**Hand-over after the customer visit: robotic mower for an online garden brand**

The customer sells only online, to owners of medium-sized lawns that already have a boundary wire. They want a robotic lawn mower with an ultrasonic pod that spots obstacles ahead. They expect 20,000 a year and aim for 250 dollars ex works, without the dock.

- **Parcel:** the bare mower measures at most 660 x 430 x 300 mm and weighs at most 10 kg. One person must be able to carry it.
- **Returns:** most come back with a scratched or cracked outside. The bench must change the outer shell in ten minutes without opening the sealed electronics. Owners change blades with a screwdriver.
- **Mowing:** at least 180 mm wide. The cutting height is set from the phone, from 30 to 50 mm or wider. Travel speed is at least 0.3 m/s, on slopes up to 35 per cent.
- **Energy:** 3 hours on a charge, at 35 W on average.
- **Dock:** theirs, and it stays. It gives 29.4 V and 1.5 A through two contacts 62 mm apart, 116 mm above the ground.
- **Weather:** outdoors all season, IP44.
- **Safety:** IEC 60335-2-107 applies. The blades must stand still within 2 s of a press on the stop control, or of the mower being lifted, wherever it is held.
- **Knocks:** it will run into trees, furniture and low branches at full speed. It must notice a hit from any side, turn away and carry on undamaged.

**Design reasoning**

### What the slope and the dock settle

At 10 kg on 35 per cent (19.3 degrees), the slope pulls with 10 x 9.81 x 0.33 = 32 N. With rolling drag in grass taken as 0.15 of the load, that is another 14 N. On two wheels of 115 mm radius each needs 46 x 0.115 / 2 = 2.6 N m. A 100:1 planetary gearmotor of 42 mm gives 3 N m rated and 6 N m peak. At 30 rpm it drives at 0.36 m/s.

The dock's 29.4 V is seven lithium cells at 4.2 V. A 7S2P pack of 25.2 V and 4.4 Ah holds 111 Wh, and 111 / 35 = 3.2 h.

### Layout and what it beat

| Choice | Taken | Rejected, and why |
|---|---|---|
| Drive | two rear wheels, two front casters | four driven wheels: two more gearmotors of 0.71 kg in place of casters of about 0.15 kg turn 9 kg into 10.1 kg, over the limit |
| Tread | one-piece nylon wheel with spikes | moulded-on rubber: a second tool and shot for 40,000 wheels a year, against the cost aim |
| Cutter | disc with three swinging blades, on the motor shaft | fixed bar: a struck root loads the shaft directly |
| Cutting height | motor and disc rise together on rods | raising the mower at its wheels: lifts most of the mower's 88 N, not about 12 N, and moves four wheel mounts |
| Hit sensing | the whole shell floats | switch strip in the bumper: feels only 64 to 98 mm above the ground and misses branches |

The disc sits 165 mm ahead of the drive axle. The casters touch the ground 285 mm ahead. The 0.75 kg battery stands in the nose, which moves the centre of mass forward by 0.75 x 247 / 9 = 21 mm, compared with a place over the axle. That centre is estimated at 107 mm ahead of the axle and 131 mm high. Climbing 35 per cent shifts the load line back by 46 mm, so the casters stay loaded.

### Getting torque into a plastic wheel

The 10 mm shaft has a flat 6 mm wide. At 6 N m, pressure at the edge of that flat reaches about 110 MPa over an 18 mm length, too much for damp nylon. A sintered steel hexagon, 22 mm across flats, takes the flat. It passes the torque to the wheel's socket at about 6 MPa.

Each wheel carries about 28 N, centred 44 mm outside the end cover's seat. Two 6900 bearings stand 9 mm apart, so the outer one sees 28 x 38 / 9 = 118 N, or about 590 N in a 5 g knock. Its static rating is about 1.3 kN.

### A disc that moves through a sealed floor

The blades cut a 210 mm circle. Each weighs 2.5 g and at 3,000 rpm pulls on its pivot with about 22 N. If wheels and boards take 13 W of the 35 W, 22 W remains for cutting: 22 / 314 = 0.07 N m. The 40 W motor is rated at 0.13 N m.

The motor stands in a cup on a carriage, guided by two 8 mm rods. One rod sits in slots, so a small error in spacing cannot bind the carriage. A rubber gaiter closes the gap between cup and tub.

An M8 x 1.25 screw lifts the carriage. Its 200 rpm gearmotor drives it 2:1, so it moves 2.1 mm/s. The 0.36 N m at the screw gives over 300 N at a friction of 0.2, for a load of about 12 N. The lead angle of 3 degrees is far below the friction angle, so the height holds without power. Travel is 30 mm, from 25 to 55 mm of cut.

A shield surrounds the disc and ends 6 mm below the blades. Combs at front and rear let grass in through gaps up to 8 mm wide.

### A shell that feels hits and comes off

The hood stands on four rubber mounts, 8 N/mm together. Magnets on it move over linear Hall sensors under the lid. After 6 mm, at 48 N, posts meet collars on the lid. At full speed the mower carries 0.5 x 9 x 0.36² = 0.58 J. The mounts take 0.5 x 8 x 6² = 144 N mm, or 0.14 J, so the stops and the soft bumper must take the rest. Ribs in the nose corners meet the caster brackets and keep the wheel arches off the spikes.

The same mounts make the hood a spare part: four M4 screws from below and two M8 plugs free it. The battery and main electronics stay in a tub and lid, sealed by a sponge cord pressed from 4 to 2.7 mm.

### Knowing that it has been lifted

Each caster drops 8 mm when unloaded, and a magnet in its stem releases a Hall switch. Lifting by the rear handle keeps the casters loaded, so the handle needs its own switch. A trigger under the bar opens its switch at about 6 N, while raising the tail takes 88 x 178 / 467 = 34 N.

Trigger and stop switch are in series, normally closed. They clear a hardware latch that cuts all drives, and a relay lays the cutter motor across brake resistors. Either caster hanging for 0.5 s stops the cutter alone, so the wheels can still drive out of a hollow.

### Materials and processes at 20,000 a year

| Pieces | Material | Process |
|---|---|---|
| Hood, hatch, pod, lid, stop button, trigger | ASA, for sunlight | injection moulding |
| Tub with handle | PC-ABS, for knocks | injection moulding |
| Display cover; bumper | PC; TPE | injection moulding |
| Drive wheels, end covers, carriage, bridge, shield, disc | PA6-GF30, for stiffness | injection moulding |
| Caster wheels; height gear and pinion | PA6; acetal and PA6 | injection moulding |
| Gaiter | EPDM | rubber moulding |
| Wheel hubs | sintered steel | pressed and sintered |
| Cutter hub; lead screw; nut | aluminium 6061; stainless 303; brass | turning |
| Blades; contacts and leaves | stainless 420; nickel-plated brass | stamping |
| Caster stems | stainless 304 | turning, grinding |
| Gaskets, pad, membrane | EPDM, foam, PET | die cutting |

This volume pays for moulds, which fold clips, bosses, guides and the handle into a few large pieces. They ask for draft and even walls: 3 mm in the hood, 3.5 mm in tub and lid. Bearing seats in end covers and caster wheels are bored after moulding.

Motors, battery, bearings, seals, mounts, switches, display and transducers are bought.

### Leads, build order and bench

Looms are tied to posts along the tub's walls. The cutter's cables have slack for the 30 mm stroke. The hood's two leads hang in drip loops, and outside leads enter the tub upward. The lid's leads let it rise 120 mm while plugged in.

The tub is filled first: guide rods and two small boards, wheel drives from the sides, then carriage, bridge and gears from above. Gaiter and casters follow from below, then the main board and the lift sensors, trigger, battery and lid. The finished hood drops on. Shield, disc and wheels come last, so they also come off first. Each blade hangs on one shoulder screw.

### Against the brief

| Target | Verdict |
|---|---|
| 660 x 430 x 300 mm | met: 594 x 387 x 271, over handle, bumper plugs and pod |
| 10 kg, carried by one person | met: 9 kg, rear handle |
| 250 dollars | not costed; one-piece wheels, direct cutter drive and moulded structure serve it |
| Shell off in ten minutes, sealed room shut | access met; time to be tested |
| Blades changed with a screwdriver | met |
| 180 mm wide, 30 to 50 mm high, set by phone | met for width and height: 210 mm, 25 to 55 mm, motorised; the main board has a radio, the phone link is to be tested |
| 0.3 m/s; 35 per cent | met for speed (0.36 m/s) and torque; grip to be tested |
| 3 h at 35 W | met only with a new battery: 3.2 h; missed once it has lost about 5 per cent of its capacity, so the pack needs cells of higher capacity |
| Dock | met: plates centred 62 mm apart, across the 116 mm level |
| IP44 | to be tested |
| Boundary wire; obstacles ahead | to be tested: two pick-up coils in the nose; in the pod, one 40 kHz transducer sends and the other listens |
| IEC 60335-2-107 | to be tested, once the lifting fault below is mended |
| Still within 2 s | **missed in one case**, no margin with one caster hanging; the rest to be tested |
| Hits from any side, undamaged | **missed at the rear and beside the wheels**, where the handle and hub caps meet things before the shell does; the nose feels hits from 64 mm above the ground up; damage to be tested |

Braking is estimated at 1.3 to 1.5 s. One hanging caster adds its delay of 0.5 s, which can use up the whole 2 s. That delay must be cut to 0.2 s, for 1.7 s at most; in return, the cutter will stop more often on bumpy lawns. If the tail is raised by the hood's rear edge or the handle's side arms, only the tilt sensor reacts, at 35 degrees. That is the main open fault. Each wheel drive must hang on a sprung pivot, with a switch that stops the cutter as its wheel sinks; spring, travel and a moving seal in the tub's side have to be worked out.

To feel hits at the rear and beside the wheels, the hood needs a rim that stands more than its 6 mm of travel outside handle and hub caps. The parcel has room for it, but the hand must still reach the bar.

Other open points and trade-offs:

- A full-speed hit on a nose corner leaves an estimated 1 mm between arch and spikes. Moulding and mounts can vary by as much, so the arch must be cut wider.
- There is no parking brake, so the mower may creep on a steep slope. If gear friction and shorted windings don't hold it at 35 per cent, the wheel motors need a brake.
- The large hood may need a second gate to fill well; a filling analysis has to settle it.
- Nylon spikes are noisier on paving than rubber.

The model that follows has neither the sprung wheel drives, the rim nor the wider arch yet, and it still has the 0.5 s delay and the 4.4 Ah pack. The wheel switches and the shorter delay hold up its release; the rim and the arch must be settled before the hood's mould is ordered.

design.py (build123d, millimetres) builds the pieces and their assembly, and ends with product, the parts list, where each made piece names the folder of its shop programs. Its other words: bodies: what moves as one, the first standing still; joins: how the copies of a body hold; joints: a tree, each at 0 in the pose drawn; stops: copies that meet at the end of a range; couples: gears, screws, belts and cables; followers: pushed along until they touch; rolls: how it runs on the floor; springs: their two ends; cables: drawn only; order: each copy with the way it comes from, and how far; show: about six seconds of the product at work; along: threaded on before the wire is fixed; slings: cloth or cord fast to two bodies; yearly: how many are made in a year; spec: the ratings, loads, sizes and flows of such a product; drives: what moves each axis; tools: tool points with their payload. Part 1 of 4:

FILE: design.py
"""Robotic lawn mower with an ultrasonic pod. The drive axle lies over the origin, the nose points to -y."""

import math
from functools import cache

from build123d import *


WALL = 3
THIN = 2.5
HULL = 3.5  # wall of tub and lid
DRAFT, SHUT_OFF = 1.5, 4  # degrees: of a wall, and of an edge where the halves of a mould close on each other
INNER_BLEND, INNER_CORNER, ROOT_BLEND = 1.2, 1.8, 1  # radii inside a moulding: where a wall meets its roof or floor, where two walls meet, and at the foot of a rib
BOARD_T, BOARD_R = 1.6, 2
GASKET_T, GASKET_GAP = 1.5, 1.2  # solid rubber: as made, and as squeezed
O_RINGS = {"M3": (3, 1.5), "M4": (4, 1.5), "thin M4": (4, 1), "vent": (12, 1.5), "switch": (20, 1)}  # bore and cord, round what passes into the sealed room
O_RING_SQUEEZE = 0.2
BEARING_SEAT = 21.95  # bored, for a ring of 22
BOSS, PILOT, CLEAR = 7, 2.8, 3.9  # for thread-forming screws of 3.5
SMALL_BOSS, SMALL_PILOT, SMALL_CLEAR = 6, 2.3, 3.2  # for those of 2.9
INSERT_HOLE = 5  # M4 heat-set insert
MAGNET, GLUE = (6, 3), 0.15  # a magnet, and the play for its glue
GROMMET_HOLE, PLUG_WAY = 12, 20  # for a grommet; for an angled M8 plug to pass
LEAD_IN, COUNTERSINK = 0.4, 0.3
CUT = Mode.SUBTRACT

# Hood. A row is an arch across it: foot (y, z), crown (y, z), half width, fullness, rise of the haunches.
HOOD_ROWS = [
    ((100, 80), (100, 234), 208, 10, -8),
    ((50, 80), (50, 249), 208, 10, -6),
    ((0, 80), (0, 251), 208, 10, -3),
    ((-52, 80), (-55, 247), 206, 9, 0),
    ((-105, 80), (-115, 239), 200, 7.5, 1),
    ((-155, 80), (-180, 228), 192, 6.2, -3),
    ((-198, 80), (-243, 214), 185, 5, -5),
    ((-227, 80), (-301, 195), 181, 4, -3),
    ((-243, 80), (-349, 171), 180, 3.35, 0),
    ((-250, 78), (-380, 138), 180, 2.9, 0),
    ((-253, 74), (-389, 103), 179, 2.7, 0),
    ((-254, 70), (-392, 72), 180, 2.68, 0),
]
HAUNCH_X = 130
SIDE_LEAN = 6  # of the arches, from foot to crown
BAND_ROWS = {5: 72, 6: 71, 7: 70, 8: 70, 9: 71, 10: 72, 11: 73}  # half width of the centre band's top at these rows
BAND_RISE = 5
BAND_START = -205
FIELD = [(-61, -254), (-52, -372), (52, -372), (61, -254)]  # the sunk field in the band
FIELD_FLOOR, FIELD_SILL = [(-385, 154), (-310, 189), (-245, 211)], 177
CHEEK_BLEND, BAND_BLEND, FIELD_BLEND, TOP_BLEND = 2, 3, 2, 1.5
CHEEK_X = (166, 152)  # of the flat cheek ahead of each wheel, at the ledge and at z = 240
CHEEK_FRONT = (-232, -258)  # y of its front step, at the same heights
BROW = [(-30, 141, 253), (-120, 142, 237), (-185, 144, 220), (-235, 146, 201), (-278, 146, 183), (-318, 149, 164)]  # crease over it: y, x, z
BROW_SLOPE = 50
FENDER_X = (136, 164, 185)  # the wheel arch flares through these, along these (y, z) arcs
FENDER_ARCS = [
    [(-153, 60), (-151, 120), (-147, 180), (-123, 235), (-70, 261), (0, 263), (110, 241)],
    [(-141, 60), (-139, 120), (-134, 176), (-107, 219), (-61, 241), (0, 244), (110, 225)],
    [(-133, 60), (-129, 120), (-122, 172), (-98, 210), (-56, 235), (0, 241), (110, 220)],
]
ARCH = [(-129, 55), (-124, 120), (-117, 170), (-94, 206), (-54, 231), (0, 238), (115, 215)]
ARCH_X = 172  # under the roof, the opening is cut in to 12 inward of here
TAIL = [(-195, 57), (0, 84), (195, 57)]  # rear edge in plan
TAIL_FOOT = 196
SKIRT_Z = (64, 98, 104)  # lower edge, top of the bumper, top of the ledge
LEDGE = 13
NOSE_Y, BELT_Y, BELT_X, NOSE_FULL = -404, -250, 190, 2.6  # outline of the bumper
BUMPER_END = -128.5
BUMPER_T, BUMPER_BEVEL = 3, 5
PLUG_D, PLUG_HOLE, PLUG_Z, PLUG_SIDE_Y, PLUG_TURN = 17, 6, 82, -142, 49
PLUG_BARB, PLUG_SPLIT = 0.5, 2
SLOT = (126, 26, 121)  # charging slot: width, height, level

# Top of the hood: hatch, display cover, stop button and pod stand on a sunk deck.
DECK_LOW, DECK_HIGH = 216, 233
DECK = [(-235, DECK_LOW), (-190, DECK_LOW), (-90, DECK_HIGH), (46, DECK_HIGH), (90, 248)]
FINGER_HALF, FINGER_H = 20, 12  # the channel behind the display cover and the notch in it
DRAINS, DRAIN_D = [(43.5, -207), (72, -207)], 8  # at the deck's lowest
DECK_HALF = [(44, -224.2, 2), (44, -215.8, 1), (77, -215.8, 10), (70.5, 43.8, 8), (FINGER_HALF, 43.8, 4), (FINGER_HALF, 88, 2)]
TOP_LINE = [(-222, 230), (-160, 242), (-90, 254), (-36, 257.5), (50, 247.5)]  # of hatch and cover
TOP_CROWN = 1.5
HATCH_END = -45.5
HATCH_PLAN = [(-76, -215, 9), (-44.3, -215, 3), (-44.3, -189, 4), (44.3, -189, 4), (44.3, -215, 3), (76, -215, 9), (71.7, HATCH_END, 3), (-13, HATCH_END, 3), (-13, -83, 1), (-72.6, -83, 3)]
HATCH_SCREWS = [(60, -203), (-60, -203), (55, -37), (-55, -37)]
HINGE_Y, HINGE_Z, HINGE_X, HINGE_PIN, HINGE_SHELF = -36, 250, (60, 66), 3, 3.5
COVER_HALF = [(70, -40, 3), (69, 42, 7)]
COVER_OPEN = 104
CATCH_AT, CATCH_Z, CATCH_GAP = (56, 31), 237, 0.6  # two magnets hold the cover shut with 5 N
WINDOW = ((-46, 46), (-26, 38))  # in the deck, over the display
STOP_AT, STOP_SIZE, STOP_TOP, STOP_TRAVEL = (-42, -64.5), (56, 35), 261, 5
STOP_LIP, STOP_LIP_Z = 0.7, 247.5
STOP_POSTS, STOP_POST_D, STOP_GUIDE, STOP_PLAY, STOP_SEAT = 18, 6, (222, 251), 0.3, 253
STOP_STEM, STOP_STEM_END, CAM_TIP, CAM_ANGLE = (9.7, 3.4), 218.5, 1.2, 35  # its ramp opens the stop switch after 1.3 of the stroke
STOP_SWITCH, STOP_SWITCH_HOLES, STOP_SWITCH_Z = (18.5, 8.8, 5.3), (6.5, 7.2), 223  # the holes count from the plunger's tip
PLUNGER_D, PLUNGER_OUT, PLUNGER_TRAVEL, PLUNGER_Y = 2, 2.4, 2.1, STOP_AT[1] - 2.85
STOP_SPRING = (14, 1.0, 25)  # outside, wire and free length
POD_W, POD_H, POD_DEPTH, POD_Y, POD_R = 86, 55, 27, -220.5, 8
POD_LEAN, POD_STEP, POD_RIM, POD_BLEND = 6, 2.5, 2, 3.5  # the face leans back; its rim stands round the housing, which is lower and narrower by a step
EYE_X, EYE_UP, EYE_D, EYE_HOLE, EYE_PROUD = 16.5, 38, 14, 17, 5
EYE_COLLAR, EYE_RINGS, EYE_RING = (21, 3.6), (23.5, 26.5, 29.5), (1.2, 0.7)  # the sleeve's diameter and height; the diameters of the beads round it, their width and height
POD_SCREW_X, POD_SCREW_UP, POD_BOARD_BACK, POD_FOOT_X, POD_FOOT_BACK = 33, 29, 10, 24, 15
POD_BOARD, POD_PADS, POD_LEAD_BACK, POD_FACE_GAP, POD_RIM_FOOT, EYE_LEADS = (74, 32), 8.5, 12.5, 0.5, 6, 4.5
HOLDER_Y, HOLDER_Z, HOLDER_PLATE = -377, (104, 130), (140, 26)
HOLDER_SCREWS = (63.5, -358)

# Each charging contact is a spring hinge, whose plate gives way to the dock. Heights and depths count from its pin.
CONTACT_X, CONTACT_Y, CONTACT_W, CONTACT_H, CONTACT_R, CONTACT_SHOULDER = 31, -373, 50, 17, 7, 4.5
CONTACT_T, CONTACT_PIN, KNUCKLE_R, KNUCKLE_CURL, KNUCKLE_X, KNUCKLE_GAP = 0.6, 3, 1.6, 270, (10.5, 18.5), 0.3
CONTACT_Z, CONTACT_SWING, NOTCH_R = HOLDER_Z[0] + KNUCKLE_R, 20, 0.5
LEAF_DEPTH, LEAF_NOTCH, LEAF_R, LEAF_SCREW, CONTACT_LEAD_UP = 17, 3.5, 3, (19, 11.5), 7
COIL_WIRE, COIL_R, COIL_L, COIL_TURNS = 0.8, 2.1, 15, 17.5
COIL_LEGS, COIL_KINKS, COIL_KINK_R = (7, 11), (20, 70), 1.6  # on the leaf and on the plate

# Chassis
TUB_HALF = [(60, -325), (80, -300), (80, -262), (112, -232), (112, 116)]
TUB_R = 14
RIM_Z, JOINT_Z, FLOOR_Z, SUMP_Z, STEP_Y = 150, 153, 100, 78, -44
FLANGE = 11
GROOVE, CORD, CORD_GAP = (2.5, 7), 4, 2.7  # from the wall's outside; the sponge cord in it, as bought and as squeezed
LID_SCREWS = [(0, -340), *((s * x, y) for x, y in ((73, -333), (127, -222), (127, -135), (127, -45), (127, 90), (84, 131)) for s in (1, -1))]
HANDLE_HALF, HANDLE_Y, HANDLE_BAR, HANDLE_H = 71, 190, 15, 20  # the opening is 112 by 48
NICHE_X, NICHE_Y, NICHE_Z = 80, (-224, -160), 132  # under each side: leads from outside enter through its roof, from below
SOCKET_AT, SOCKET_D, SOCKET_FACE, GROMMET_AT = (95, -178), 10, 8, (95, -207)  # an M8 A socket, IEC 61076-2-104
PLUG_THREAD, PLUG_TURN_AT, PLUG_ARM = (8, 6.5), 19, 24  # its angled plug
BATTERY, BATTERY_AT = (135, 42, 70), (0, -247, 105.5)  # in the nose, so that the casters stay loaded on a slope
BATTERY_PAD, PAD_R, CRADLE, CRADLE_H = (80, 30, 4), 5, 2.4, 30
MAIN_BOARD, MAIN_Y, MAIN_Z = (200, 120), 23, 146
MAIN_SCREWS = [(-88, -31), (-46, -31), (46, -31), (88, -31), (-62, 75), (0, 75), (62, 75)]
LOOP_BOARD, LOOP_AT, LOOP_SCREW_X, LOOP_PLUG = (124, 30), (0, -296, 114), 22, 8
HALL_BOARD, HALL_PLUG, HALL_REACH = (28, 14), 8.5, 18  # lead and sensor lie this far from the screw
HALL_STANDOFF, BOARD_PILOT = 3, 8.6
LOOM_POSTS = [(96, -112), (96, -80)]
LID_FRONT, LID_TOP, LID_SHELF, CONSOLE_Z = 182, 205, 185, 228
LID_LINE = [(-345, 166), (-278, LID_FRONT), (-207, LID_FRONT), (-191, LID_TOP), (72, LID_TOP), (80, LID_SHELF), (145, LID_SHELF)]
CONSOLE, MEMBRANE, MEMBRANE_T = ((-66, 66), (-27, 38)), (92, 61, 4), 0.18
LCD_Y, LCD_Z, LCD_HOLES = -3, 217, (75, 31)  # 1602 module
KEYPAD, KEY_Y, KEY_Z, KEY_PITCH, KEY_SCREW_X, KEY_PLUG, KEY_HOLE = (84, 17), 25, 216.7, 14, 37.5, -5.4, 12
MOUNTS, MOUNT_SEAT = [(130, -246), (135, 50)], (19, 1.2)  # on the tub, outside the sealed room
MOUNT_D, MOUNT_H, MOUNT_PLATE, MOUNT_THREAD, MOUNT_STUD, MOUNT_NUT = 15, 30, 1.5, 4, 10, 6  # the four give 1 for each 8 N on the hood
MOUNT_TOP, MOUNT_CORES = RIM_Z + MOUNT_H, (17.8, 59.8)  # the hood's bosses are cored up to its roof
BUMP_AT, BUMP_OFF = (94, -175), (3, 5)  # the sensor lies inward of its magnet and behind it, where the field is steep
BUMP_TRAVEL, BUMP_POST, BUMP_Z, COLLAR_H = 6, 10, LID_TOP + 2.5, 6.5  # each magnet's post stands in a collar that ends the hood's travel
SIDE_STOP_X, SIDE_STOP_Z = 116.3, 184  # of the ribs that do so at the rear
SWITCH_AT, VENT_AT, RAIN_AT = (-55, 97), (55, 97), (7, 99)
SWITCH_PANEL, TAG_T = 2.3, 0.3

# The lift trigger lies under the handle's bar: the fingers that lift press it against a switch with the stop switch's sizes
TRIGGER, TRIGGER_WALL, TRIGGER_R, TRIGGER_PROUD = (100, 8.5), 2, 3, 4
TRIGGER_Y, TRIGGER_Z, TRIGGER_TRAVEL, TRIGGER_GAP = HANDLE_Y - HANDLE_BAR / 2, 135, 2, 0.2  # its rim lies a gap under the plunger; the switch opens at half of the travel
TRIGGER_PIN, TRIGGER_HANGS, TRIGGER_SLOT, TRIGGER_EAR = (3, 14), (43, 136.5), 3.6, (9, 5.5)  # it hangs on two pins at this x and z, and rocks about one if the other end is pressed
TRIGGER_SPRING, TRIGGER_SPRING_X, TRIGGER_PEG = (6, 0.6, 15), -16, (4.2, 3.5)  # outside, wire and free length; a flat peg stands in each end
TRIGGER_DRAINS, TRIGGER_DRAIN_D = [(8, TRIGGER_Y), (30, TRIGGER_Y)], 3
TRIGGER_LEAD, TRIGGER_LEAD_Z, TRIGGER_LEAD_X, TRIGGER_CLIPS = 2.6, 144, HANDLE_HALF - HANDLE_BAR / 2, (33, 162)  # ribs grip the lead at this x of the bar and this y of the left arm
REAR_NICHE, REAR_GROMMET_AT = ((25, 49), (87, 140)), (37, 99)  # where that lead enters the tub, from below

# Drive wheels. Along the axle, sizes count from the end cover's seat.
WHEEL_R, RIM_R, WHEEL_W, SPIKES = 115, 102, 36, 36
SPIKE_ROOT, SPIKE_TIP, SPIKE_PHASE = (6.4, 10), (4, 5), 3
RUNNER_W = 6.8  # the low ridge behind each outer spike
SEAT_X, WHEEL_X = 122, 148
FACE_R, FACE_PROUD, PETALS = 96.8, 2, 5
PETAL = [(30, -6), (47, -15.5), (89, -11.5), (89, 11.5), (47, 15.5), (30, 6)]
CAP_D, CAP_H, CAP_HOLE = 48, 5, 38
CAP_COLLAR, CAP_BARB, CAP_FINGER, PRY_NOTCH = 8, 0.6, (5, 12), (8, 1.4)  # a finger spans these y
WEB_Z, FACE_SCREW_R = 20, 66
GEARMOTOR_D, GEARBOX_L, WHEEL_MOTOR_L, GEARBOX_PCD = 42, 50, 52, 35
MOTOR_GASKET = (GEARMOTOR_D + 9, GEARMOTOR_D + 0.4)
AXLE_D, AXLE_FLAT, HUB_Z, HUB_L, HUB_AF, HUB_PLAY = 10, 9, 28, 18, 22, 0.06
END_COVER, END_COVER_T, END_SCREW, END_NOSE = 60, 4, 24, 26
AXLE_BEARINGS, AXLE_SEAL, AXLE_SEAL_D = (3, 12), 18.5, 24
SHAFT_IN = 8  # so far a motor's shaft is drawn into its case

# Cutter and its height drive, drawn at 40 of 25 to 55
SPINDLE_Y, CUT_Z, LIFT, CUT_R = -165, 40, 15, 105
BLADE, BLADE_R, BLADE_HOLE, BLADES, BLADE_BEVEL, BLADE_CORNER = (35, 18, 0.6), 78, 6, 3, 20, 0.5
BLADE_OUT = round(math.sqrt(CUT_R**2 - (BLADE[1] / 2) ** 2) - BLADE_R, 1)
DISC_R, DISC_Z, DISC_PCD, BLADE_SEAT = 90, 47, 32, 41.4
CUTTER_HUB, HUB_FLANGE, CUTTER_HUB_TOP = (44, 20, 16), 6, 61  # diameters of flange, body and spigot
SPINDLE_D, SPINDLE_FLAT, SPINDLE_PLAY, SPINDLE_JOURNAL = 8, 7, 0.04, 12  # the hub is drawn against the journal's shoulder
CUTTER_D, CUTTER_L, CUTTER_Z, CUTTER_PCD = 57, 55, 83, 42
CUTTER_BOSS = 10  # round each screw's O-ring, which the motor's face presses
SPINDLE_L = CUTTER_Z + SHAFT_IN - DISC_Z - 0.5
SHIELD_R, SHIELD_Z, GUARD_Z = 112.5, 72, CUT_Z - 6  # the skirt ends under the blades
COMB_GAPS, COMB_PITCH, COMB_GAP, COMB_Z = 15, 7, 8, 52  # the gaps that let the grass in, at front and rear; their pitch is in degrees
COMB_FIN, SHIELD_RIBS, SHIELD_RIB_H = (7, 2.4), 16, 10  # how proud and thick the fin on each tooth is: fins and ribs keep a struck tooth out of the blades
CUP_R, CUP_TOP, CUP_FLOOR, CUP_SEAL_Z = 35, 140, 76, 63
GAITER_R, GAITER_FOLDS, GAITER_SCREW_R, OPENING_R = (38.4, 46.4, 55), 5, 59.5, 40
GAITER_SCREWS, GAITER_BEADS, GAITER_RING_R = 6, (30.5, 52), 66.5
GAITER_GAP, GAITER_BEAD = 1.6, 2.1  # the room for each flange, and its thickness over the bead
ROD_X, ROD_Y, ROD_D, SLEEVE_Z, SLEEVE_D, SLEEVE_BORE = 42, -108, 8, (125, 155), 14, 8.1
END_PLAY = 0.4  # of rods and lead screw between tub and bridge
LEAD_Y, LEAD_D, LEAD_PITCH, JOURNAL, LEAD_Z = -100, 8, 1.25, 6, (104, 109, 173, 198)
NUT_D, NUT_Z, NUT_FLANGE = 12, 128, (16, 2)
LEAD_SEAT = 12.94  # press fit for a 686 bearing
BRIDGE_Z, LEG_AT, LEG_Z = 178, (64, -88), 113
LEG_RIBS = [(NICHE_X - 0.5, NICHE_Y[1]), (TUB_HALF[-1][0] - WALL, LEG_AT[1]), (LEG_AT[0], STEP_Y - WALL), (LEG_AT[0] - 9, LEG_AT[1])]  # each leg stands on ribs to the niche, the side wall and the floor's step, and on a short one
MODULE, PINION_TEETH, GEAR_TEETH, GEAR_Z, GEAR_W, GEAR_FLAT = 1.5, 18, 36, 187, 8, 5.5
GEAR_CLIP, LEAD_GROOVE = (4, 0.8), GEAR_Z + GEAR_W + 0.1  # groove for a DIN 6799 clip of size 4
PINION_Y = LEAD_Y + MODULE * (PINION_TEETH + GEAR_TEETH) / 2
LIFT_BOX, LIFT_CAN, LIFT_BOSS, LIFT_ENCODER = (37, 22), (34.5, 30.8), (12, 6), 13  # the gear motor: diameters and lengths
LIFT_MOTOR_OFF, LIFT_MOTOR_PCD, LIFT_SHAFT_L, LIFT_FLAT_L, LIFT_PAD = 7, 31, 21, 12, 0.6  # its holes are 3 deep; the pads keep the screws off their floors
HOME_AT, HOME_Z = (21, -96), 111
HOME_MAGNET_Z = HOME_Z + LIFT + 3

# Casters
CASTER_AT, TRAIL, CASTER_R, CASTER_W, DROP = (112, -305), 20, 35, 26, 8
STEM_D, STEM_PLAY, STEM_Z, STEM_MAGNET, TOWER_Z = 8, 0.04, (80, 164), (5, 3), 96
FORK_TOP, FORK_GAP, FORK_HOLE = 94, 15.2, 8.1
BUSH_SEAT = 11.91  # press fit; a bush is longer than the drop, so fork and clip keep it in
CLIP_GROOVE, CLIP_Z = (7, 1), RIM_Z + 2 + DROP  # for a DIN 6799 clip of size 7
LIFT_BOARD_Z = STEM_Z[1] + 2.5  # its switch lets go after 4 to 6 of the drop
LIFT_LEAD_AT = (108, -262)  # the lead's way through the bracket
BRACKET_X, BRACKET_Y = MOUNTS[0][0] + 14, CASTER_AT[1] - 15  # its side and its front
NOSE_STOP_X, NOSE_STOP_Z = 132, (170, 140)  # a rib in each corner of the hood's nose meets that front, and keeps the wheel arch off the spikes


# Plain forms that the pieces are built from


def lean(height, angle=DRAFT):
    return abs(height) * math.tan(math.radians(angle))


def both(*spots):
    """Each place and its mirror image."""
    return [(side * x, *rest) for x, *rest in spots for side in (1, -1)]


def mirrored(half):
    """A whole counter-clockwise outline from its left half, front to rear."""
    return [*half, *((-x, *rest) for x, *rest in half[::-1])]


def ring_of(radius, count, start=0.0, about=(0, 0)):
    turns = [math.radians(start + 360 * k / count) for k in range(count)]
    return [(about[0] + radius * math.cos(t), about[1] + radius * math.sin(t)) for t in turns]


def cone(at, z0, z1, d, angle=0.75):
    """A boss or a cored hole, d across at z0, that narrows toward z1."""
    way = Plane((at[0], at[1], z0), x_dir=(1, 0, 0), z_dir=(0, 0, z1 - z0))
    if not angle:
        return Solid.make_cylinder(d / 2, abs(z1 - z0), way)
    return Solid.make_cone(d / 2, d / 2 - math.copysign(lean(z1 - z0, abs(angle)), angle), abs(z1 - z0), way)


def bore(at, z0, z1, d):
    return cone(at, z0, z1, d, 0)


def pilot(at, z0, z1, d):
    """A cored hole for a thread-forming screw that enters at z0."""
    return cone(at, z0, z1, d + 0.1, 0.55)


def seat(at, z0, z1, d, straight=5):
    """A cored seat with a lead-in at z0: it has draft, then runs straight to its floor at z1."""
    way, r = math.copysign(1, z1 - z0), d / 2
    mouth = r + lean(abs(z1 - z0) - straight, 0.6)
    return turned([(0, z0), (mouth + 0.3, z0), (mouth, z0 + 0.3 * way), (r, z1 - straight * way), (r, z1), (0, z1)], at)


def lead_in(at, z, way, d):
    """The chamfer at the mouth of a hole that runs upward (1) or downward (-1) from z."""
    return cone(at, z, z + 2 * way * LEAD_IN, d + 2 * LEAD_IN, 45)


def magnet_pocket(at, z0, z1):
    """A magnet is glued in at z0; behind its shoulder the boss is cored out up to z1."""
    r, shoulder = (MAGNET[0] + GLUE) / 2, z0 + MAGNET[1]
    return turned([(0, z0), (r, z0), (r, shoulder), (r - 0.5, shoulder), (r - 0.5 - lean(z1 - shoulder, 0.6), z1), (0, z1)], at)


def o_ring_depth(size):
    return O_RINGS[size][1] * (1 - O_RING_SQUEEZE)


def o_ring_groove(size, at, z, way):
    """A counterbore from a face at z, upward (1) or downward (-1); the faces round it meet."""
    inside, cord = O_RINGS[size]
    return bore(at, z, z + way * o_ring_depth(size), inside + 2.4 * cord)


def cuboid(xs, ys, zs):
    return Solid.make_box(abs(xs[1] - xs[0]), abs(ys[1] - ys[0]), abs(zs[1] - zs[0]), Plane((min(xs), min(ys), min(zs))))


def turned(profile, at=(0, 0)):
    """The solid of an (r, z) profile, about an upright axis."""
    section = Face(Wire.make_polygon([(at[0] + r, at[1], z) for r, z in profile]))
    return Solid.revolve(section, 360, Axis((at[0], at[1], 0), (0, 0, 1)))


def box_corners(xs, ys):
    return [(xs[0], ys[0]), (xs[1], ys[0]), (xs[1], ys[1]), (xs[0], ys[1])]


def outline(corners, radius, z, inset=0.0, least=0.3):
    """A counter-clockwise polygon with round corners, at a height, moved inward by inset. A corner may name its own radius."""
    points, arcs = [Vector(x, y, z) for x, y, *_ in corners], []
    radii = [own[0] if own else radius for _, _, *own in corners]
    for before, corner, after, r in zip(points[-1:] + points, points, points[1:] + points[:1], radii):
        u, v = (corner - before).normalized(), (after - corner).normalized()
        turn = math.atan2(u.cross(v).Z, u.dot(v))
        inward = Vector(-(u + v).Y, (u + v).X, 0).normalized()
        corner += inward * (inset / math.cos(turn / 2))
        r = max(r - math.copysign(1, turn) * inset, least)
        run = r * abs(math.tan(turn / 2))
        arcs.append((corner - u * run, corner + inward * math.copysign(r / math.cos(turn / 2) - r, turn), corner + v * run))
    edges = []
    for arc, following in zip(arcs, arcs[1:] + arcs[:1]):
        edges += [Edge.make_three_point_arc(*arc), Edge.make_line(arc[2], following[0])]
    return Wire(edges)


def slab(corners, radius, z0, z1, inset=0.0, angle=DRAFT, least=0.3):
    """A drafted prism on a rounded polygon: it narrows from z0 toward z1, or widens if the angle is negative."""
    shrink = math.copysign(lean(z1 - z0, abs(angle)), angle)
    return Solid.make_loft([outline(corners, radius, z0, inset, least), outline(corners, radius, z1, inset + shrink, least)], ruled=True)


def rib(start, end, z0, z1, thick=2.0, angle=0.6):
    """A straight rib that thins from z0 toward z1."""
    a, b = Vector(*start), Vector(*end)
    u = (b - a).normalized()
    v = Vector(-u.Y, u.X, 0)
    levels = ((z0, 0), (z1, lean(z1 - z0, angle)))
    return Solid.make_loft([Wire.make_polygon([p + u * (k * s) + v * (side * (thick / 2 - s)) + Vector(0, 0, z) for p, k, side in ((a, 1, -1), (b, -1, -1), (b, -1, 1), (a, 1, 1))]) for z, s in levels], ruled=True)


def blended(form, pick):
    """A shell's form, or the room inside it, with the picked edges rounded."""
    with BuildPart() as blend:
        add(form)
        fillet(pick(blend), INNER_BLEND)
    return blend.part


def roots(piece, *levels):
    """The edges at which walls, ribs and bosses rise from the flat faces at these levels."""
    flats = [face for z in levels for face in piece.faces().filter_by(Plane.XY).filter_by_position(Axis.Z, z - 0.05, z + 0.05)]
    return [e for face in flats for e in face.edges() if piece.part.is_inside(e @ 0.5 + (face.normal_at() - face.normal_at().cross(e % 0.5)) * 0.1)]


def across(side_view, reach=260.0):
    """A (y, z) polygon drawn out to both sides."""
    return Solid.extrude(Face(Wire.make_polygon([(-reach, y, z) for y, z in side_view])), (2 * reach, 0, 0))


def under(curve, x, floor=20.0):
    """The outline at x of all that lies under a (y, z) curve."""
    points = [Vector(x, y, z) for y, z in curve]
    corners = [points[-1], Vector(x, points[-1].Y, floor), Vector(x, points[0].Y, floor), points[0]]
    return Wire([Edge.make_spline(points, parameters=list(range(len(points)))), *(Edge.make_line(p, q) for p, q in zip(corners, corners[1:]))])


def moved_in(curve, by):
    """A (y, z) curve, front to rear, moved toward its hollow side."""
    out = []
    for k, (y, z) in enumerate(curve):
        (y0, z0), (y1, z1) = curve[max(k - 1, 0)], curve[min(k + 1, len(curve) - 1)]
        step = math.hypot(y1 - y0, z1 - z0)
        out.append((y + by * (z1 - z0) / step, z - by * (y1 - y0) / step))
    return out


# The hood and what it carries


def arch_point(row, turn, wall):
    """The point of a hood row at an angle from its left foot, wall deep under the skin."""
    foot, crown, half, full, haunch = row
    up = Vector(0, crown[0] - foot[0], crown[1] - foot[1])

    def spot(t):
        c, s = math.cos(t), math.sin(t)
        r = (abs(c) ** full + abs(s) ** full) ** (-1 / full)
        x = (half - SIDE_LEAN * r * s * up.normalized().Z) * r * c
        return Vector(x, r * s * (up.length + haunch * math.sin(min(abs(x) / HAUNCH_X, 1.6) * math.pi / 2) ** 2))

    way = (spot(turn + 0.01) - spot(turn - 0.01)).normalized()
    p = spot(turn) + Vector(-way.Y, way.X) * wall
    return Vector(p.X, *foot) + up.normalized() * (p.Y if 0 < turn < math.pi else 0)


@cache
def dome(wall):
    """The hood's main form."""
    half = [0, 12, 24, 33, 39, 45, 51, 58, 67, 78]
    turns = [*half, 90, *(180 - t for t in half[::-1])]
    arches = []
    for row in HOOD_ROWS:
        points = [arch_point(row, math.radians(t), wall) for t in turns]
        arches.append(Wire([Edge.make_spline(points, parameters=list(range(len(points)))), Edge.make_line(points[-1], points[0])]))
    return Solid.make_loft(arches)


def band(wall):
    """The raised band from the hatch down to the ledge, with sloping flanks."""
    sections = []
    for k, half in BAND_ROWS.items():
        row = HOOD_ROWS[k]
        up = Vector(0, row[1][0] - row[0][0], row[1][1] - row[0][1]).normalized()
        turn = math.acos((half - 0.45 * wall) / row[2] / math.hypot(1, half / row[2]))
        left, top, right = (arch_point(row, t, wall - BAND_RISE) for t in (turn, math.pi / 2, math.pi - turn))
        flank = Vector(16, 0, 0)
        corners = [right, right - flank - up * 18, left + flank - up * 18, left]
        sections.append(Wire([Edge.make_three_point_arc(left, top, right), *(Edge.make_line(p, q) for p, q in zip(corners, corners[1:]))]))
    return Solid.make_loft(sections) & cuboid((-120, 120), (-450, BAND_START - wall), (60, 260))


def cheek(wall):
    """What the left cheek and its brow take off the main form, round the fender."""
    levels = []
    for z in (60, 280):
        share = (z - SKIRT_Z[2]) / (240 - SKIRT_Z[2])
        x, y = (a + (b - a) * share for a, b in (CHEEK_X, CHEEK_FRONT))
        x, y = x - wall, y - 0.6 * wall
        levels.append(Wire.make_polygon([(x, 130, z), (x, y + 6, z), (x + 60, y - 28, z), (x + 60, 130, z)]))
    down = Vector(math.cos(math.radians(BROW_SLOPE)), 0, -math.sin(math.radians(BROW_SLOPE)))
    out = Vector(-down.Z, 0, down.X)
    creases = [Vector(x, y, z) - out * (1.05 * wall) for y, x, z in BROW]
    brow = Solid.make_loft([Wire.make_polygon([p - down * 20, p + down * 50, p + down * 50 + out * 40, p - down * 20 + out * 40]) for p in creases])
    xs = (*FENDER_X[:-1], FENDER_X[-1] - 0.8 * wall)
    fender = Solid.make_loft([under(moved_in(arc, 1.15 * wall), x) for arc, x in zip(FENDER_ARCS, xs)])
    return Solid.make_loft(levels, ruled=True).fuse(brow).cut(fender)


def belt_point(turn, inset, z):
    """A point of the bumper's outline, at an angle from its left side."""

    def spot(t):
        c, s = math.cos(t), math.sin(t)
        r = (abs(c) ** NOSE_FULL + abs(s) ** NOSE_FULL) ** (-1 / NOSE_FULL)
        return Vector(BELT_X * r * c, BELT_Y + (NOSE_Y - BELT_Y) * r * s, z)

    way = (spot(turn + 0.01) - spot(turn - 0.01)).normalized()
    return spot(turn) + Vector(way.Y, -way.X, 0) * inset


def belt(levels, end):
    """A solid on the bumper's outline through (inset, z) levels, closed across at y = end."""
    wires = []
    for inset, z in levels:
        nose = [belt_point(math.radians(t), inset, z) for t in range(0, 181, 15)]
        side = [Vector(nose[0].X, BELT_Y + (end - BELT_Y) * k / 3, z) for k in (3, 2, 1)]
        points = [*side, *nose, *(Vector(-p.X, p.Y, z) for p in side[::-1])]
        wires.append(Wire([Edge.make_spline(points, parameters=list(range(len(points)))), Edge.make_line(points[-1], points[0])]))
    return Solid.make_loft(wires, ruled=True)


def below_deck(wall):
    return across([*((y, z - wall) for y, z in DECK), (DECK[-1][0], 150), (DECK[0][0], 150)])


def creases(form, inner, outer):
    """The edges of a form's skin whose middles lie between two distances from the centre line."""
    return form.edges().filter_by(lambda e: inner < abs((e @ 0.5).X) < outer and (e @ 0.5).Z > SKIRT_Z[2] and (e @ 0.5).Y < 50)


@cache
def hood_form(wall):
    """The hood as a solid, wall deep under its skin."""
    low, top, ledge = SKIRT_Z
    side, skirt = cheek(wall), BUMPER_T + wall
    skirt_form = belt([(skirt - 0.3, low - 2 * wall), (skirt + 0.3, top - 0.7 * wall), (BUMPER_T + LEDGE + 0.3 * wall, ledge - wall)], -100 + wall)
    if wall:
        skirt_form = blended(skirt_form, lambda form: form.edges().filter_by_position(Axis.Z, top - wall, top).sort_by(SortBy.LENGTH)[-1])
    floor = Solid.extrude(Face(under(moved_in(FIELD_FLOOR, wall), -90)), (180, 0, 0))
    with BuildPart() as form:
        add(dome(wall))
        add(band(wall))
        add(slab(FIELD, 9, 240, FIELD_SILL - wall, -wall - 4, 4).cut(floor), mode=CUT)
        if not wall:
            fillet(form.edges(Select.NEW), FIELD_BLEND)
            fillet(creases(form, 60, 80).filter_by(lambda e: e.length > 150), BAND_BLEND)
        add([side, side.mirror(Plane.YZ)], mode=CUT)
        if not wall:
            fillet(creases(form, FENDER_X[0], FENDER_X[-1] - 1), CHEEK_BLEND)
        add(slab(mirrored(DECK_HALF), 1, DECK_LOW - 5, 265, -wall, -1).cut(below_deck(wall)), mode=CUT)
        add(skirt_form)
    return form.part


def plug_places():
    """Where each plug's head lies on the bumper, its axis pointing out."""
    turn = math.radians(PLUG_TURN)
    front, out = belt_point(turn, 0, PLUG_Z), belt_point(turn, 0, 0) - belt_point(turn, 1, 0)
    spots = [(Vector(BELT_X, PLUG_SIDE_Y, PLUG_Z), Vector(1, 0, 0)), (front, out)]
    return [Plane((s * p.X, p.Y, p.Z), x_dir=(-n.Y, s * n.X, 0), z_dir=(s * n.X, n.Y, 0)).location for p, n in spots for s in (1, -1)]


def plug_holes(deep, reach=6.0):
    """Through a wall whose middle lies so deep under the bumper's face."""
    frames = [Plane(place).offset(-deep) for place in plug_places()]
    sides = [Solid.make_cylinder(PLUG_HOLE / 2, 4 + reach, frame.offset(-4)) for frame in frames[:2]]
    # Under the front plugs they are slots along y
    slots = [outline(box_corners((-PLUG_HOLE / 2 - 0.5, PLUG_HOLE / 2 + 0.5), (-PLUG_HOLE / 2, PLUG_HOLE / 2)), PLUG_HOLE / 2 - 0.1, -6).moved(Location(frame.origin, (90, 0, 0))) for frame in frames[2:]]
    return sides + [Solid.extrude(Face(slot), (0, -6 - reach, 0)) for slot in slots]


def stop_posts():
    return [(STOP_AT[0] + s * STOP_POSTS, STOP_AT[1]) for s in (1, -1)]


def stop_guide(at):
    """A bore that follows the taper of the button's post."""
    return cone(at, *STOP_GUIDE, STOP_POST_D + STOP_PLAY, -0.55)


def stop_switch_screws():
    return [(STOP_AT[0] + s * STOP_SWITCH_HOLES[0], PLUNGER_Y - STOP_SWITCH_HOLES[1]) for s in (1, -1)]


def nose_slot(grow=0.0):
    """The charging slot, with draft toward the front."""
    with BuildPart() as slot:
        for y, wider in ((372, -0.6), (412, 0.6)):
            with BuildSketch(Plane.XZ.offset(y)), Locations((0, SLOT[2])):
                SlotOverall(SLOT[0] + wider + grow, SLOT[1] + wider + grow)
        loft(ruled=True)
    return slot.part


def make_hood():
    pod_feet = both((POD_FOOT_X, POD_Y + POD_FOOT_BACK))
    arch = Solid.extrude(Face(under(ARCH, -250)), (500, 0, 0)).cut(cuboid((-ARCH_X + 12, ARCH_X - 12), (-95, 130), (TAIL_FOOT, 300)))
    with BuildPart() as fittings:  # under the roof
        add([cone(at, MOUNT_TOP, 255, 10, -0.75) for at in both(*MOUNTS)])
        add([cone(at, BUMP_Z, 240, BUMP_POST, -0.75) for at in both(BUMP_AT)])
        add([cone(at, HOLDER_Z[1], 180, BOSS, -0.6) for at in both(HOLDER_SCREWS)])
        add([cone(at, STOP_GUIDE[0], DECK_HIGH, 11, -1) for at in stop_posts()] + [cone(at, STOP_SWITCH_Z, DECK_HIGH, SMALL_BOSS, -1) for at in stop_switch_screws()])
        add([rib((x, y), (x, y + 16), 255, MOUNT_TOP + 8, 2.4) for x, y in both(*MOUNTS)])
        add([rib((x, y), (math.copysign(SIDE_STOP_X - 0.8, x), y), 255, SIDE_STOP_Z, 3.4) for x, y in both(MOUNTS[1])])
        add([rib((x, y), (x, NOSE_Y), *NOSE_STOP_Z, 2.4) for x, y in both((NOSE_STOP_X, BRACKET_Y - BUMP_TRAVEL))])
        add(hood_form(WALL / 2), mode=Mode.INTERSECT)
    with BuildPart() as hood:
        add(hood_form(0))
        add(hood_form(WALL), mode=CUT)
        add(arch, mode=CUT)
        with BuildSketch(Plane.XY.offset(150)):
            with BuildLine():
                ThreePointArc(*TAIL)
                Polyline(TAIL[2], (TAIL[2][0], 150), (TAIL[0][0], 150), TAIL[0])
            make_face()
        extrude(amount=150, mode=CUT)
        add(fittings.part)
        add([cone(at, DECK_HIGH - 1, STOP_GUIDE[1], 11.4, 0.6) for at in stop_posts()] + [cone(CATCH_AT, DECK_HIGH - 1, CATCH_Z, MAGNET[0] + 4)])
        add([nose_slot(), *plug_holes(BUMPER_T + WALL / 2), slab(box_corners(*WINDOW), 5, DECK_HIGH - 6, DECK_HIGH + 3, angle=0)], mode=CUT)
        for spot, deep in zip(MOUNTS, MOUNT_CORES):
            add([seat(at, MOUNT_TOP, MOUNT_TOP + 6, INSERT_HOLE).fuse(cone(at, MOUNT_TOP + 6, MOUNT_TOP + deep, INSERT_HOLE, 0.6)) for at in both(spot)], mode=CUT)
        add([magnet_pocket(at, BUMP_Z, BUMP_Z + 15) for at in both(BUMP_AT)] + [bore(CATCH_AT, CATCH_Z, CATCH_Z - MAGNET[1], MAGNET[0] + GLUE)], mode=CUT)
        add([pilot(at, HOLDER_Z[1], HOLDER_Z[1] + 33, PILOT) for at in both(HOLDER_SCREWS)], mode=CUT)
        add([form for at in stop_posts() for form in (stop_guide(at), lead_in(at, STOP_GUIDE[1], -1, STOP_POST_D + 0.8))], mode=CUT)
        add([pilot(at, STOP_SWITCH_Z, STOP_SWITCH_Z + 8.2, SMALL_PILOT) for at in stop_switch_screws()], mode=CUT)
        add([bore(at, 208, DECK_HIGH if at[1] > DECK[2][0] else DECK_LOW, d) for spots, d in ((HATCH_SCREWS + pod_feet, SMALL_CLEAR), ([STOP_AT], 10.4), ([(0, POD_Y + POD_LEAD_BACK)], PLUG_WAY), (both(*DRAINS), DRAIN_D)) for at in spots], mode=CUT)
    return hood.part


def behind_bumper():
    low, top = SKIRT_Z[0] - 1, SKIRT_Z[1] + 1
    return across([(BUMPER_END, low), (0, low), (0, top), (BUMPER_END + lean(top - low, SHUT_OFF), top)])


def make_bumper():
    low, top, _ = SKIRT_Z
    with BuildPart() as bumper:
        add(belt([(0.9, low), (-0.3, low + BUMPER_BEVEL), (0.3, top - 3), (1.6, top)], -100))
        add(belt([(BUMPER_T - 0.32, low - 1), (BUMPER_T + 0.32, top + 1)], -100), mode=CUT)
        add(behind_bumper(), mode=CUT)
        add(plug_holes(BUMPER_T / 2), mode=CUT)
    return bumper.part


def make_bumper_plug():
    stem, grip, head = PLUG_HOLE / 2 - 0.1, BUMPER_T + WALL + 0.3, 0.15
    with BuildPart() as plug:
        with BuildSketch(Plane.XZ):
            with BuildLine():
                ThreePointArc((PLUG_D / 2, 0.9), (PLUG_D / 4, 2.8), (0, 3.4))
                Polyline((0, 3.4), (0, -grip), (stem, -grip), (stem, head), (PLUG_D / 2, head), (PLUG_D / 2, 0.9))
            make_face()
        revolve(axis=Axis.Z)
        with BuildSketch(Plane.XY.offset(-grip)):
            SlotCenterToCenter(2 * PLUG_BARB, 2 * stem, rotation=90)  # the barbs stand out only the way that the legs give
        extrude(amount=-0.6)
        extrude(plug.faces().sort_by(Axis.Z)[0], 3.4, taper=20)
        add(cuboid((-PLUG_HOLE, PLUG_HOLE), (-PLUG_SPLIT / 2, PLUG_SPLIT / 2), (head, -grip - 5)), mode=CUT)  # the split runs up to the head
    return plug.part


@cache
def top_form(wall):
    """All that lies under the common top of hatch and display cover."""
    return Solid.make_loft([under([(y, z - wall + TOP_CROWN * rise) for y, z in TOP_LINE], x, 200) for x, rise in ((-90, -1), (0, 1), (90, -1))])


def top_edges(form):
    return form.faces().filter_by(lambda f: f.normal_at().Z > 0.9).sort_by(SortBy.AREA)[-1].edges()


def hatch_form(wall):
    return slab(HATCH_PLAN, 3, DECK_LOW - 2 - wall, 265, wall, least=INNER_CORNER) & top_form(wall)


def hinge_holes(d):
    return Solid.make_cylinder(d / 2, 160, Plane((-80, HINGE_Y, HINGE_Z), z_dir=(1, 0, 0)))


def hinge_lug():
    inner, outer, foot = HINGE_X[0] + 2, HINGE_X[1], DECK_HIGH + 1
    with BuildPart() as lug:
        with BuildSketch(Plane.YZ.offset(inner - 1)):
            with Locations((HINGE_Y, HINGE_Z)):
                Circle(3.8)
            Polygon((HINGE_Y - 4, foot), (HINGE_Y + 4, foot), (HINGE_Y + 3.8, HINGE_Z), (HINGE_Y - 3.8, HINGE_Z), align=None)
        extrude(amount=outer - inner + 2)
        add(rib(((inner + outer) / 2, HINGE_Y - 6), ((inner + outer) / 2, HINGE_Y + 6), foot, HINGE_Z + 5, outer - inner + 0.3), mode=Mode.INTERSECT)
    return lug.part


def make_hatch():
    with BuildPart() as hatch:
        add(hatch_form(0))
        fillet(top_edges(hatch), TOP_BLEND)
        add(blended(hatch_form(THIN), top_edges), mode=CUT)
        add([cone(at, DECK_LOW, 250, SMALL_BOSS, -0.75) & top_form(1) for at in HATCH_SCREWS[:2]])
        add(below_deck(0), mode=CUT)
        # A shelf under the display cover carries its hinge
        add(slab([(-66.3, -45.5, 2), (-17, -45.5, 6), (-11, -47.6, 2), (66.3, -47.6, 1), (66.3, -29, 2), (-66.3, -29, 2)], 1, DECK_HIGH, DECK_HIGH + HINGE_SHELF))
        add([cone(at, DECK_HIGH + 1, DECK_HIGH + 10, SMALL_BOSS + 0.4) for at in HATCH_SCREWS[2:]])
        add([hinge_lug(), hinge_lug().mirror(Plane.YZ)])
        fillet(ShapeList(roots(hatch, DECK_HIGH + HINGE_SHELF)).sort_by(SortBy.LENGTH)[-1], INNER_BLEND)
        add(hinge_holes(HINGE_PIN), mode=CUT)
        add([bore(at, z, z + 8, SMALL_PILOT) for at, z in zip(HATCH_SCREWS, (DECK_LOW, DECK_LOW, DECK_HIGH, DECK_HIGH))], mode=CUT)
    return hatch.part


def cover_form(wall):
    half = [(COVER_HALF[0][0], COVER_HALF[0][1] - 10, 3), COVER_HALF[1]]
    return slab(mirrored(half), 3, DECK_HIGH - wall, 265, wall, 1, INNER_CORNER) & top_form(wall)

def finger_notch(grow=0.0):
    # In the cover's rear wall
    corners = [(-FINGER_HALF - grow, DECK_HIGH - 7), (FINGER_HALF + grow, DECK_HIGH - 7), (15 + grow, DECK_HIGH + FINGER_H + grow), (-15 - grow, DECK_HIGH + FINGER_H + grow)]
    return Solid.extrude(Face(Wire.make_polygon([(x, 36, z) for x, z in corners])), (0, 60, 0))


def swing_room():
    """Ahead of the display cover and under its front."""
    front, knee = COVER_HALF[0][1] - 0.3, HINGE_Z - 6
    return across([(front - 20, DECK_HIGH - 5), (front + 22, DECK_HIGH - 5), (front, knee), (front + lean(270 - knee, SHUT_OFF), 270), (front - 20, 270)])


def make_display_cover():
    with BuildPart() as cover:
        add(cover_form(0))
        fillet(top_edges(cover), TOP_BLEND)
        add(blended(cover_form(THIN), top_edges), mode=CUT)
        add(swing_room(), mode=CUT)
        add(hinge_holes(HINGE_PIN + 0.3), mode=CUT)
        add(finger_notch(), mode=CUT)
        add(cone(CATCH_AT, CATCH_Z + CATCH_GAP, 256, MAGNET[0] + 3.6, -0.75) & top_form(1))
        add(magnet_pocket(CATCH_AT, CATCH_Z + CATCH_GAP, CATCH_Z + 12), mode=CUT)
    return cover.part


def stop_skirt(top, inset, drop=0.0):
    plan = box_corners(*((middle - size / 2, middle + size / 2) for middle, size in zip(STOP_AT, STOP_SIZE)))
    return slab(plan, 3.5, DECK_HIGH + STOP_TRAVEL - drop, top, inset, 2, INNER_CORNER)


def stop_form(wall):
    y, d = STOP_AT[1], STOP_SIZE[1]
    block = stop_skirt(270, max(wall, STOP_LIP), wall)
    top = [(y - d / 2 - 2, STOP_TOP - 8 - 1.4 * wall), (y - d / 2 + 6, STOP_TOP - 1 - wall), (y + d, STOP_TOP + 1 - wall)]
    return block & across([*top, (y + d, 200), (top[0][0], 200)])


def stop_stem():
    """A cross inside the spring, with a ramp on its front edge"""
    (x, y), (long, thick), root = STOP_AT, STOP_STEM, STOP_TOP - 2
    ramp = [(y - CAM_TIP, STOP_STEM_END), (y - CAM_TIP - 6 * math.tan(math.radians(CAM_ANGLE)), STOP_STEM_END + 6), (y - long, STOP_STEM_END)]
    with BuildPart() as stem:
        add([rib((x, y - long / 2), (x, y + long / 2), root, STOP_STEM_END, thick), rib((x - long / 2, y), (x + long / 2, y), root, STOP_STEM_END + 5, 2.4)])
        add(across(ramp), mode=CUT)
    return stem.part


def stop_edges(form):
    return form.edges().filter_by(lambda e: e.bounding_box().min.Z > STOP_LIP_Z)


def make_stop_button():
    end = STOP_GUIDE[0]
    with BuildPart() as button:
        add(stop_form(0))
        fillet(stop_edges(button), TOP_BLEND)
        add(stop_skirt(STOP_LIP_Z, 0))
        add(blended(stop_form(THIN), stop_edges), mode=CUT)
        # Guide posts, the spring's seat and the stem that works the switch
        add([cone(at, end, STOP_TOP - 2, STOP_POST_D, -0.55) for at in stop_posts()])
        add(stop_stem())
        add([rib(a, b, STOP_TOP - 2, STOP_SEAT, 1.8) for a, b in zip(ring_of(9, 4, 45, STOP_AT), ring_of(9, 4, 225, STOP_AT)[:2])])
        add([pilot(at, end, end + 24, SMALL_PILOT) for at in stop_posts()], mode=CUT)
    return button.part


def pod_place():
    """On the deck, behind the foot of the pod's face: y points up and z to the front."""
    return Pos(0, POD_Y, DECK_LOW) * Rot(90, 0, 0)


POD_TILT = Rot(-POD_LEAN, 0, 0)


def pod_corners(inset, foot):
    """Seen from the front, with its lower edge at y = foot."""
    half, top, r = POD_W / 2 - inset, POD_H - inset, POD_R - inset
    return [(-half, foot, 1.5), (half, foot, 1.5), (half, top, r), (-half, top, r)]


def pod_form(wall):
    """The housing as a solid. It leans with the face, and its outside is flat below, where it stands on the deck."""
    with BuildPart() as form:
        add(slab(pod_corners(POD_STEP, -12), 1, wall, wall - POD_DEPTH, wall).moved(POD_TILT))
        split(bisect_by=Plane((0, wall, 0), z_dir=(0, 1, lean(1) if wall else 0)))
        floor, front = form.faces().sort_by(Axis.Y)[0], form.faces().sort_by(Axis.Z)[-1]
        rear = form.faces().filter_by(lambda f: f.normal_at().Z < -0.9)[0]
        if wall:
            fillet([e for e in rear.edges() + floor.edges() if e not in front.edges()], INNER_BLEND)
        else:
            fillet(rear.edges() - floor.edges(), POD_BLEND)
    return form.part


def pod_floor_holes():
    # For two screws and the lead's grommet
    holes = [*both((POD_FOOT_X, POD_FOOT_BACK, SMALL_PILOT, 7.2)), (0, POD_LEAD_BACK, GROMMET_HOLE, 4)]
    return [Solid.make_cylinder(d / 2, deep, Plane((x, 0, -back), z_dir=(0, 1, 0))) for x, back, d, deep in holes]


def make_pod_housing():
    with BuildPart() as housing:
        add(pod_form(0))
        add(pod_form(THIN), mode=CUT)
        # Pads for the screws from below
        add([rib((x, 1), (x, 8.5), 1 - POD_DEPTH, -POD_FOOT_BACK + 4, 5.6) for x in (POD_FOOT_X, -POD_FOOT_X)])
        add(pod_floor_holes(), mode=CUT)
    return housing.part


def make_pod_face():
    screws, eyes, (wide, high) = both((POD_SCREW_X, POD_SCREW_UP)), both((EYE_X, EYE_UP)), EYE_RING
    with BuildPart() as face:
        add(slab(pod_corners(0, POD_FACE_GAP), 1, -POD_RIM, WALL, angle=0))
        fillet(face.faces().sort_by(Axis.Z)[-1].edges(), 1.2)
        add(slab(pod_corners(POD_STEP - GLUE, -12), 1, 0, -POD_RIM, angle=0), mode=CUT)  # the housing is glued in all round
        add(cuboid((-POD_W, POD_W), (0, POD_RIM_FOOT), (-POD_RIM, 0)), mode=CUT)  # room for the housing's gate, below the hood's skin
        add([turned([((d - wide) / 2, WALL), ((d + wide) / 2, WALL), (d / 2 + wide / 4, WALL + high), (d / 2 - wide / 4, WALL + high)], at) for at in eyes for d in EYE_RINGS])
        add([cone(at, -POD_BOARD_BACK, 0, SMALL_BOSS, -1) for at in screws] + [cone(at, 0, -2, EYE_HOLE + 3.6) for at in eyes])
        add([pilot(at, -POD_BOARD_BACK, 0.5, SMALL_PILOT) for at in screws] + [cone(at, WALL, -2, EYE_HOLE, 0.6) for at in eyes], mode=CUT)
    return face.part


def make_transducer_sleeve():
    # A barb holds it in the pod's face, and a lip backs the transducer
    inside, outside, collar, high = EYE_D / 2 - 0.1, EYE_HOLE / 2 + 0.1, EYE_COLLAR[0] / 2, EYE_COLLAR[1]
    with BuildPart() as sleeve:
        add(turned([(inside, -7), (inside - 1.4, -7), (inside - 1.4, -8), (outside - 0.6, -8), (outside + 0.4, -5.6), (outside + 0.4, -5.1), (outside, -5.1), (outside, 0), (collar, 0), (collar, 1.4), (inside + 1.2, high), (inside, high)]))
    return sleeve.part


def contact_screws():
    return both(*((CONTACT_X + x, CONTACT_Y + y) for x, y in both(LEAF_SCREW)))


def make_contact_holder():
    (low, top), (wide, deep), swing, front = HOLDER_Z, HOLDER_PLATE, math.radians(CONTACT_SWING), CONTACT_Y - 2.5
    # Beads on the divider stop the plates in front and the wall stops them behind; each pin lies between two cheeks
    bead = CONTACT_Y + KNUCKLE_R - 1 + lean(top - CONTACT_Z - CONTACT_H, 0.6)
    wall = CONTACT_Y + (KNUCKLE_R + CONTACT_T) * math.cos(swing) + CONTACT_H * math.sin(swing) + WALL / 2
    inner, outer = (CONTACT_X + way * (CONTACT_W / 2 + 1.4) for way in (-1, 1))
    with BuildPart() as holder:
        add(slab(box_corners((-wide / 2, wide / 2), (HOLDER_Y, HOLDER_Y + deep)), 3, top - THIN, top, angle=0))
        add(rib((-outer, wall), (outer, wall), top - 1, low, WALL))
        add([rib((x, wall + WALL), (x, front), top - 1, low, 2.4) for x in (inner, outer, -inner, -outer)])
        add(rib((-inner, front + 2), (inner, front + 2), top - 1, low))
        corners = holder.edges().filter_by(lambda e: e.bounding_box().size.Z > 20 and abs(abs((e @ 0.5).Y - wall) - WALL / 2) < 0.3)
        fillet([*roots(holder, top - THIN), *corners], ROOT_BLEND)
        add([rib((x, bead), (x + math.copysign(3.2, x), bead), top, CONTACT_Z + 7) for x in (inner, -inner)])
        # Bosses for the hinges' leaves, and a way for each lead
        add([cone(at, low, top - 1, SMALL_BOSS, -0.6) for at in contact_screws()])
        add([rib((x, wall - 3), (x, wall + 3), low, CONTACT_Z + CONTACT_LEAD_UP + 3, 6, SHUT_OFF) for x in (CONTACT_X, -CONTACT_X)], mode=CUT)
        add([cone(at, top, low + 12, 3.4, 0.6) for at in contact_screws()], mode=CUT)
        add([pilot(at, low, low + 10, SMALL_PILOT) for at in contact_screws()] + [bore(at, top - 4, top, CLEAR) for at in both(HOLDER_SCREWS)], mode=CUT)
    return holder.part


def contact_edges(side):
    """The corners of the left (1) or right (-1) plate along its edge at -x and at +x, from the knuckles up; and its window."""
    half, (inner, outer) = CONTACT_W / 2, KNUCKLE_X
    edges = [[(s * outer, CONTACT_SHOULDER, NOTCH_R), (s * half, CONTACT_SHOULDER, NOTCH_R), (s * half, CONTACT_H, CONTACT_R if s == side else NOTCH_R)] for s in (-1, 1)]
    return *edges, (inner, CONTACT_SHOULDER)


def leaf_edges():
    """Likewise for the fixed leaf, whose knuckles lie outside the plate's."""
    return *([(s * CONTACT_W / 2, LEAF_DEPTH, LEAF_R)] for s in (-1, 1)), (KNUCKLE_X[1] + KNUCKLE_GAP, LEAF_NOTCH)


def hinge_flap(left, right, window, holes=()):
    """It lies along +y under the pin, which is the x axis; a tab on each side of the window is curled round the pin."""
    (inner, deep), outer = window, right[0][0]
    plan = [(-outer, -1), (-inner, -1), (-inner, deep), (inner, deep), (inner, -1), (outer, -1), *right, *left[::-1]]
    with BuildPart() as flap:
        add(Solid.extrude(Face(outline(plan, NOTCH_R, -KNUCKLE_R)), (0, 0, -CONTACT_T)))
        split(bisect_by=Plane.ZX)
        revolve(flap.faces().group_by(Axis.Y)[0], Axis((0, 0, 0), (-1, 0, 0)), KNUCKLE_CURL)
        for at in holes:
            add(bore(at, 0, -2 * KNUCKLE_R, SMALL_CLEAR), mode=CUT)
    return flap.part


def make_left_contact():
    return hinge_flap(*contact_edges(1))


def make_right_contact():
    return hinge_flap(*contact_edges(-1))


def make_contact_leaf():
    return hinge_flap(*leaf_edges(), both(LEAF_SCREW))


def coil_legs():
    """The (y, z) of root, kink and tip: for the leg that lies on the leaf, and for the one behind the plate."""
    low, high = (math.radians(kink) for kink in COIL_KINKS)
    leaf, plate = COIL_WIRE / 2 - KNUCKLE_R, KNUCKLE_R + CONTACT_T + COIL_WIRE / 2
    return (
        [(COIL_R * math.sin(low), -COIL_R * math.cos(low)), ((COIL_R + leaf * math.cos(low)) / math.sin(low), leaf), (COIL_LEGS[0], leaf)],
        [(-COIL_R * math.cos(high), COIL_R * math.sin(high)), (plate, (COIL_R + plate * math.cos(high)) / math.sin(high)), (plate, COIL_LEGS[1])],
    )


def make_contact_spring():
    """About the pin; its close coils are drawn as a ring."""
    half = COIL_WIRE / 2 + 0.02
    with BuildPart() as spring:
        with BuildSketch(Plane.YZ):
            Circle(COIL_R + half)
            Circle(COIL_R - half, mode=CUT)
        extrude(amount=COIL_L / 2 + half, both=True)
        for x, leg in zip((COIL_L / 2, -COIL_L / 2), coil_legs()):
            with BuildLine(Plane.YZ.offset(x)) as path:
                FilletPolyline(*leg, radius=COIL_KINK_R)
            with BuildSketch(Plane((x, *leg[0]), z_dir=Vector(0, *leg[1]) - Vector(0, *leg[0]))):
                Circle(COIL_WIRE / 2)
            sweep(path=path.line)
    return spring.part


# The chassis


def tub_form(wall):
    """The tub as a solid, wall deep under its outside, with the niches and the board's towers sunk into it."""
    step = [(-400, FLOOR_Z + wall), (STEP_Y - 5 + wall, FLOOR_Z + wall), (STEP_Y + wall, SUMP_Z - 2), (-400, SUMP_Z - 2)]
    with BuildPart() as form:
        add(slab(mirrored(TUB_HALF), TUB_R, RIM_Z + wall, SUMP_Z + wall, wall))
        add(across(step), mode=CUT)
        add([slab(box_corners(xs, NICHE_Y), 4, NICHE_Z + wall, FLOOR_Z - 1, -wall, -DRAFT) for xs in ((NICHE_X, 140), (-140, -NICHE_X))], mode=CUT)
        add(slab(box_corners(*REAR_NICHE), 4, NICHE_Z + wall, SUMP_Z - 1, -wall, -DRAFT), mode=CUT)
        add([cone(at, MAIN_Z - 12 + wall, SUMP_Z - 1, 7 + 1.6 * wall, -DRAFT) for at in MAIN_SCREWS], mode=CUT)
    return form.part


def tub_edges(form):
    return form.edges().filter_by(lambda e: e.bounding_box().min.Z < RIM_Z - 1)


def axle_place(side):
    """Along the left (1) or right (-1) axle, outward from the end cover's seat."""
    return Location((side * SEAT_X, 0, WHEEL_R), (0, side * 90, 0))


def end_screws():
    return ring_of(END_SCREW * math.sqrt(2), 4, 45)


def gaiter_screws(y=SPINDLE_Y):
    return ring_of(GAITER_SCREW_R, GAITER_SCREWS, 0, (0, y))


def motor_seat():
    """The collar, bosses and ribs on the tub's side that an end cover is screwed to."""
    corners, root = end_screws(), TUB_HALF[-1][0] - SEAT_X - 2.5
    with BuildPart() as collar:
        add([cone((0, 0), -GASKET_GAP, root, GEARMOTOR_D + 8, -1)] + [cone(at, 0, root, BOSS + 0.5, -1) for at in corners])
        add([rib(a, b, root, -2, 2.4) for a, b in zip(corners, ring_of(GEARMOTOR_D / 2 + 2, 4, 45))])
    return collar.part


def motor_opening():
    return cone((0, 0), 1, -17, GEARMOTOR_D + 1.4, 1)


def rim_band(inner, outer, z0, z1, angle=0.0):
    """A band along the tub's rim, between two distances from the wall's outside."""
    plan = mirrored(TUB_HALF)
    return slab(plan, TUB_R, z0, z1, -outer, angle).cut(slab(plan, TUB_R, z0, z1, -inner, -angle))


def lid_lugs(z0, z1):
    """A tongue of the flange for each screw."""
    return [bore(at, z0, z1, 12) for at in LID_SCREWS]
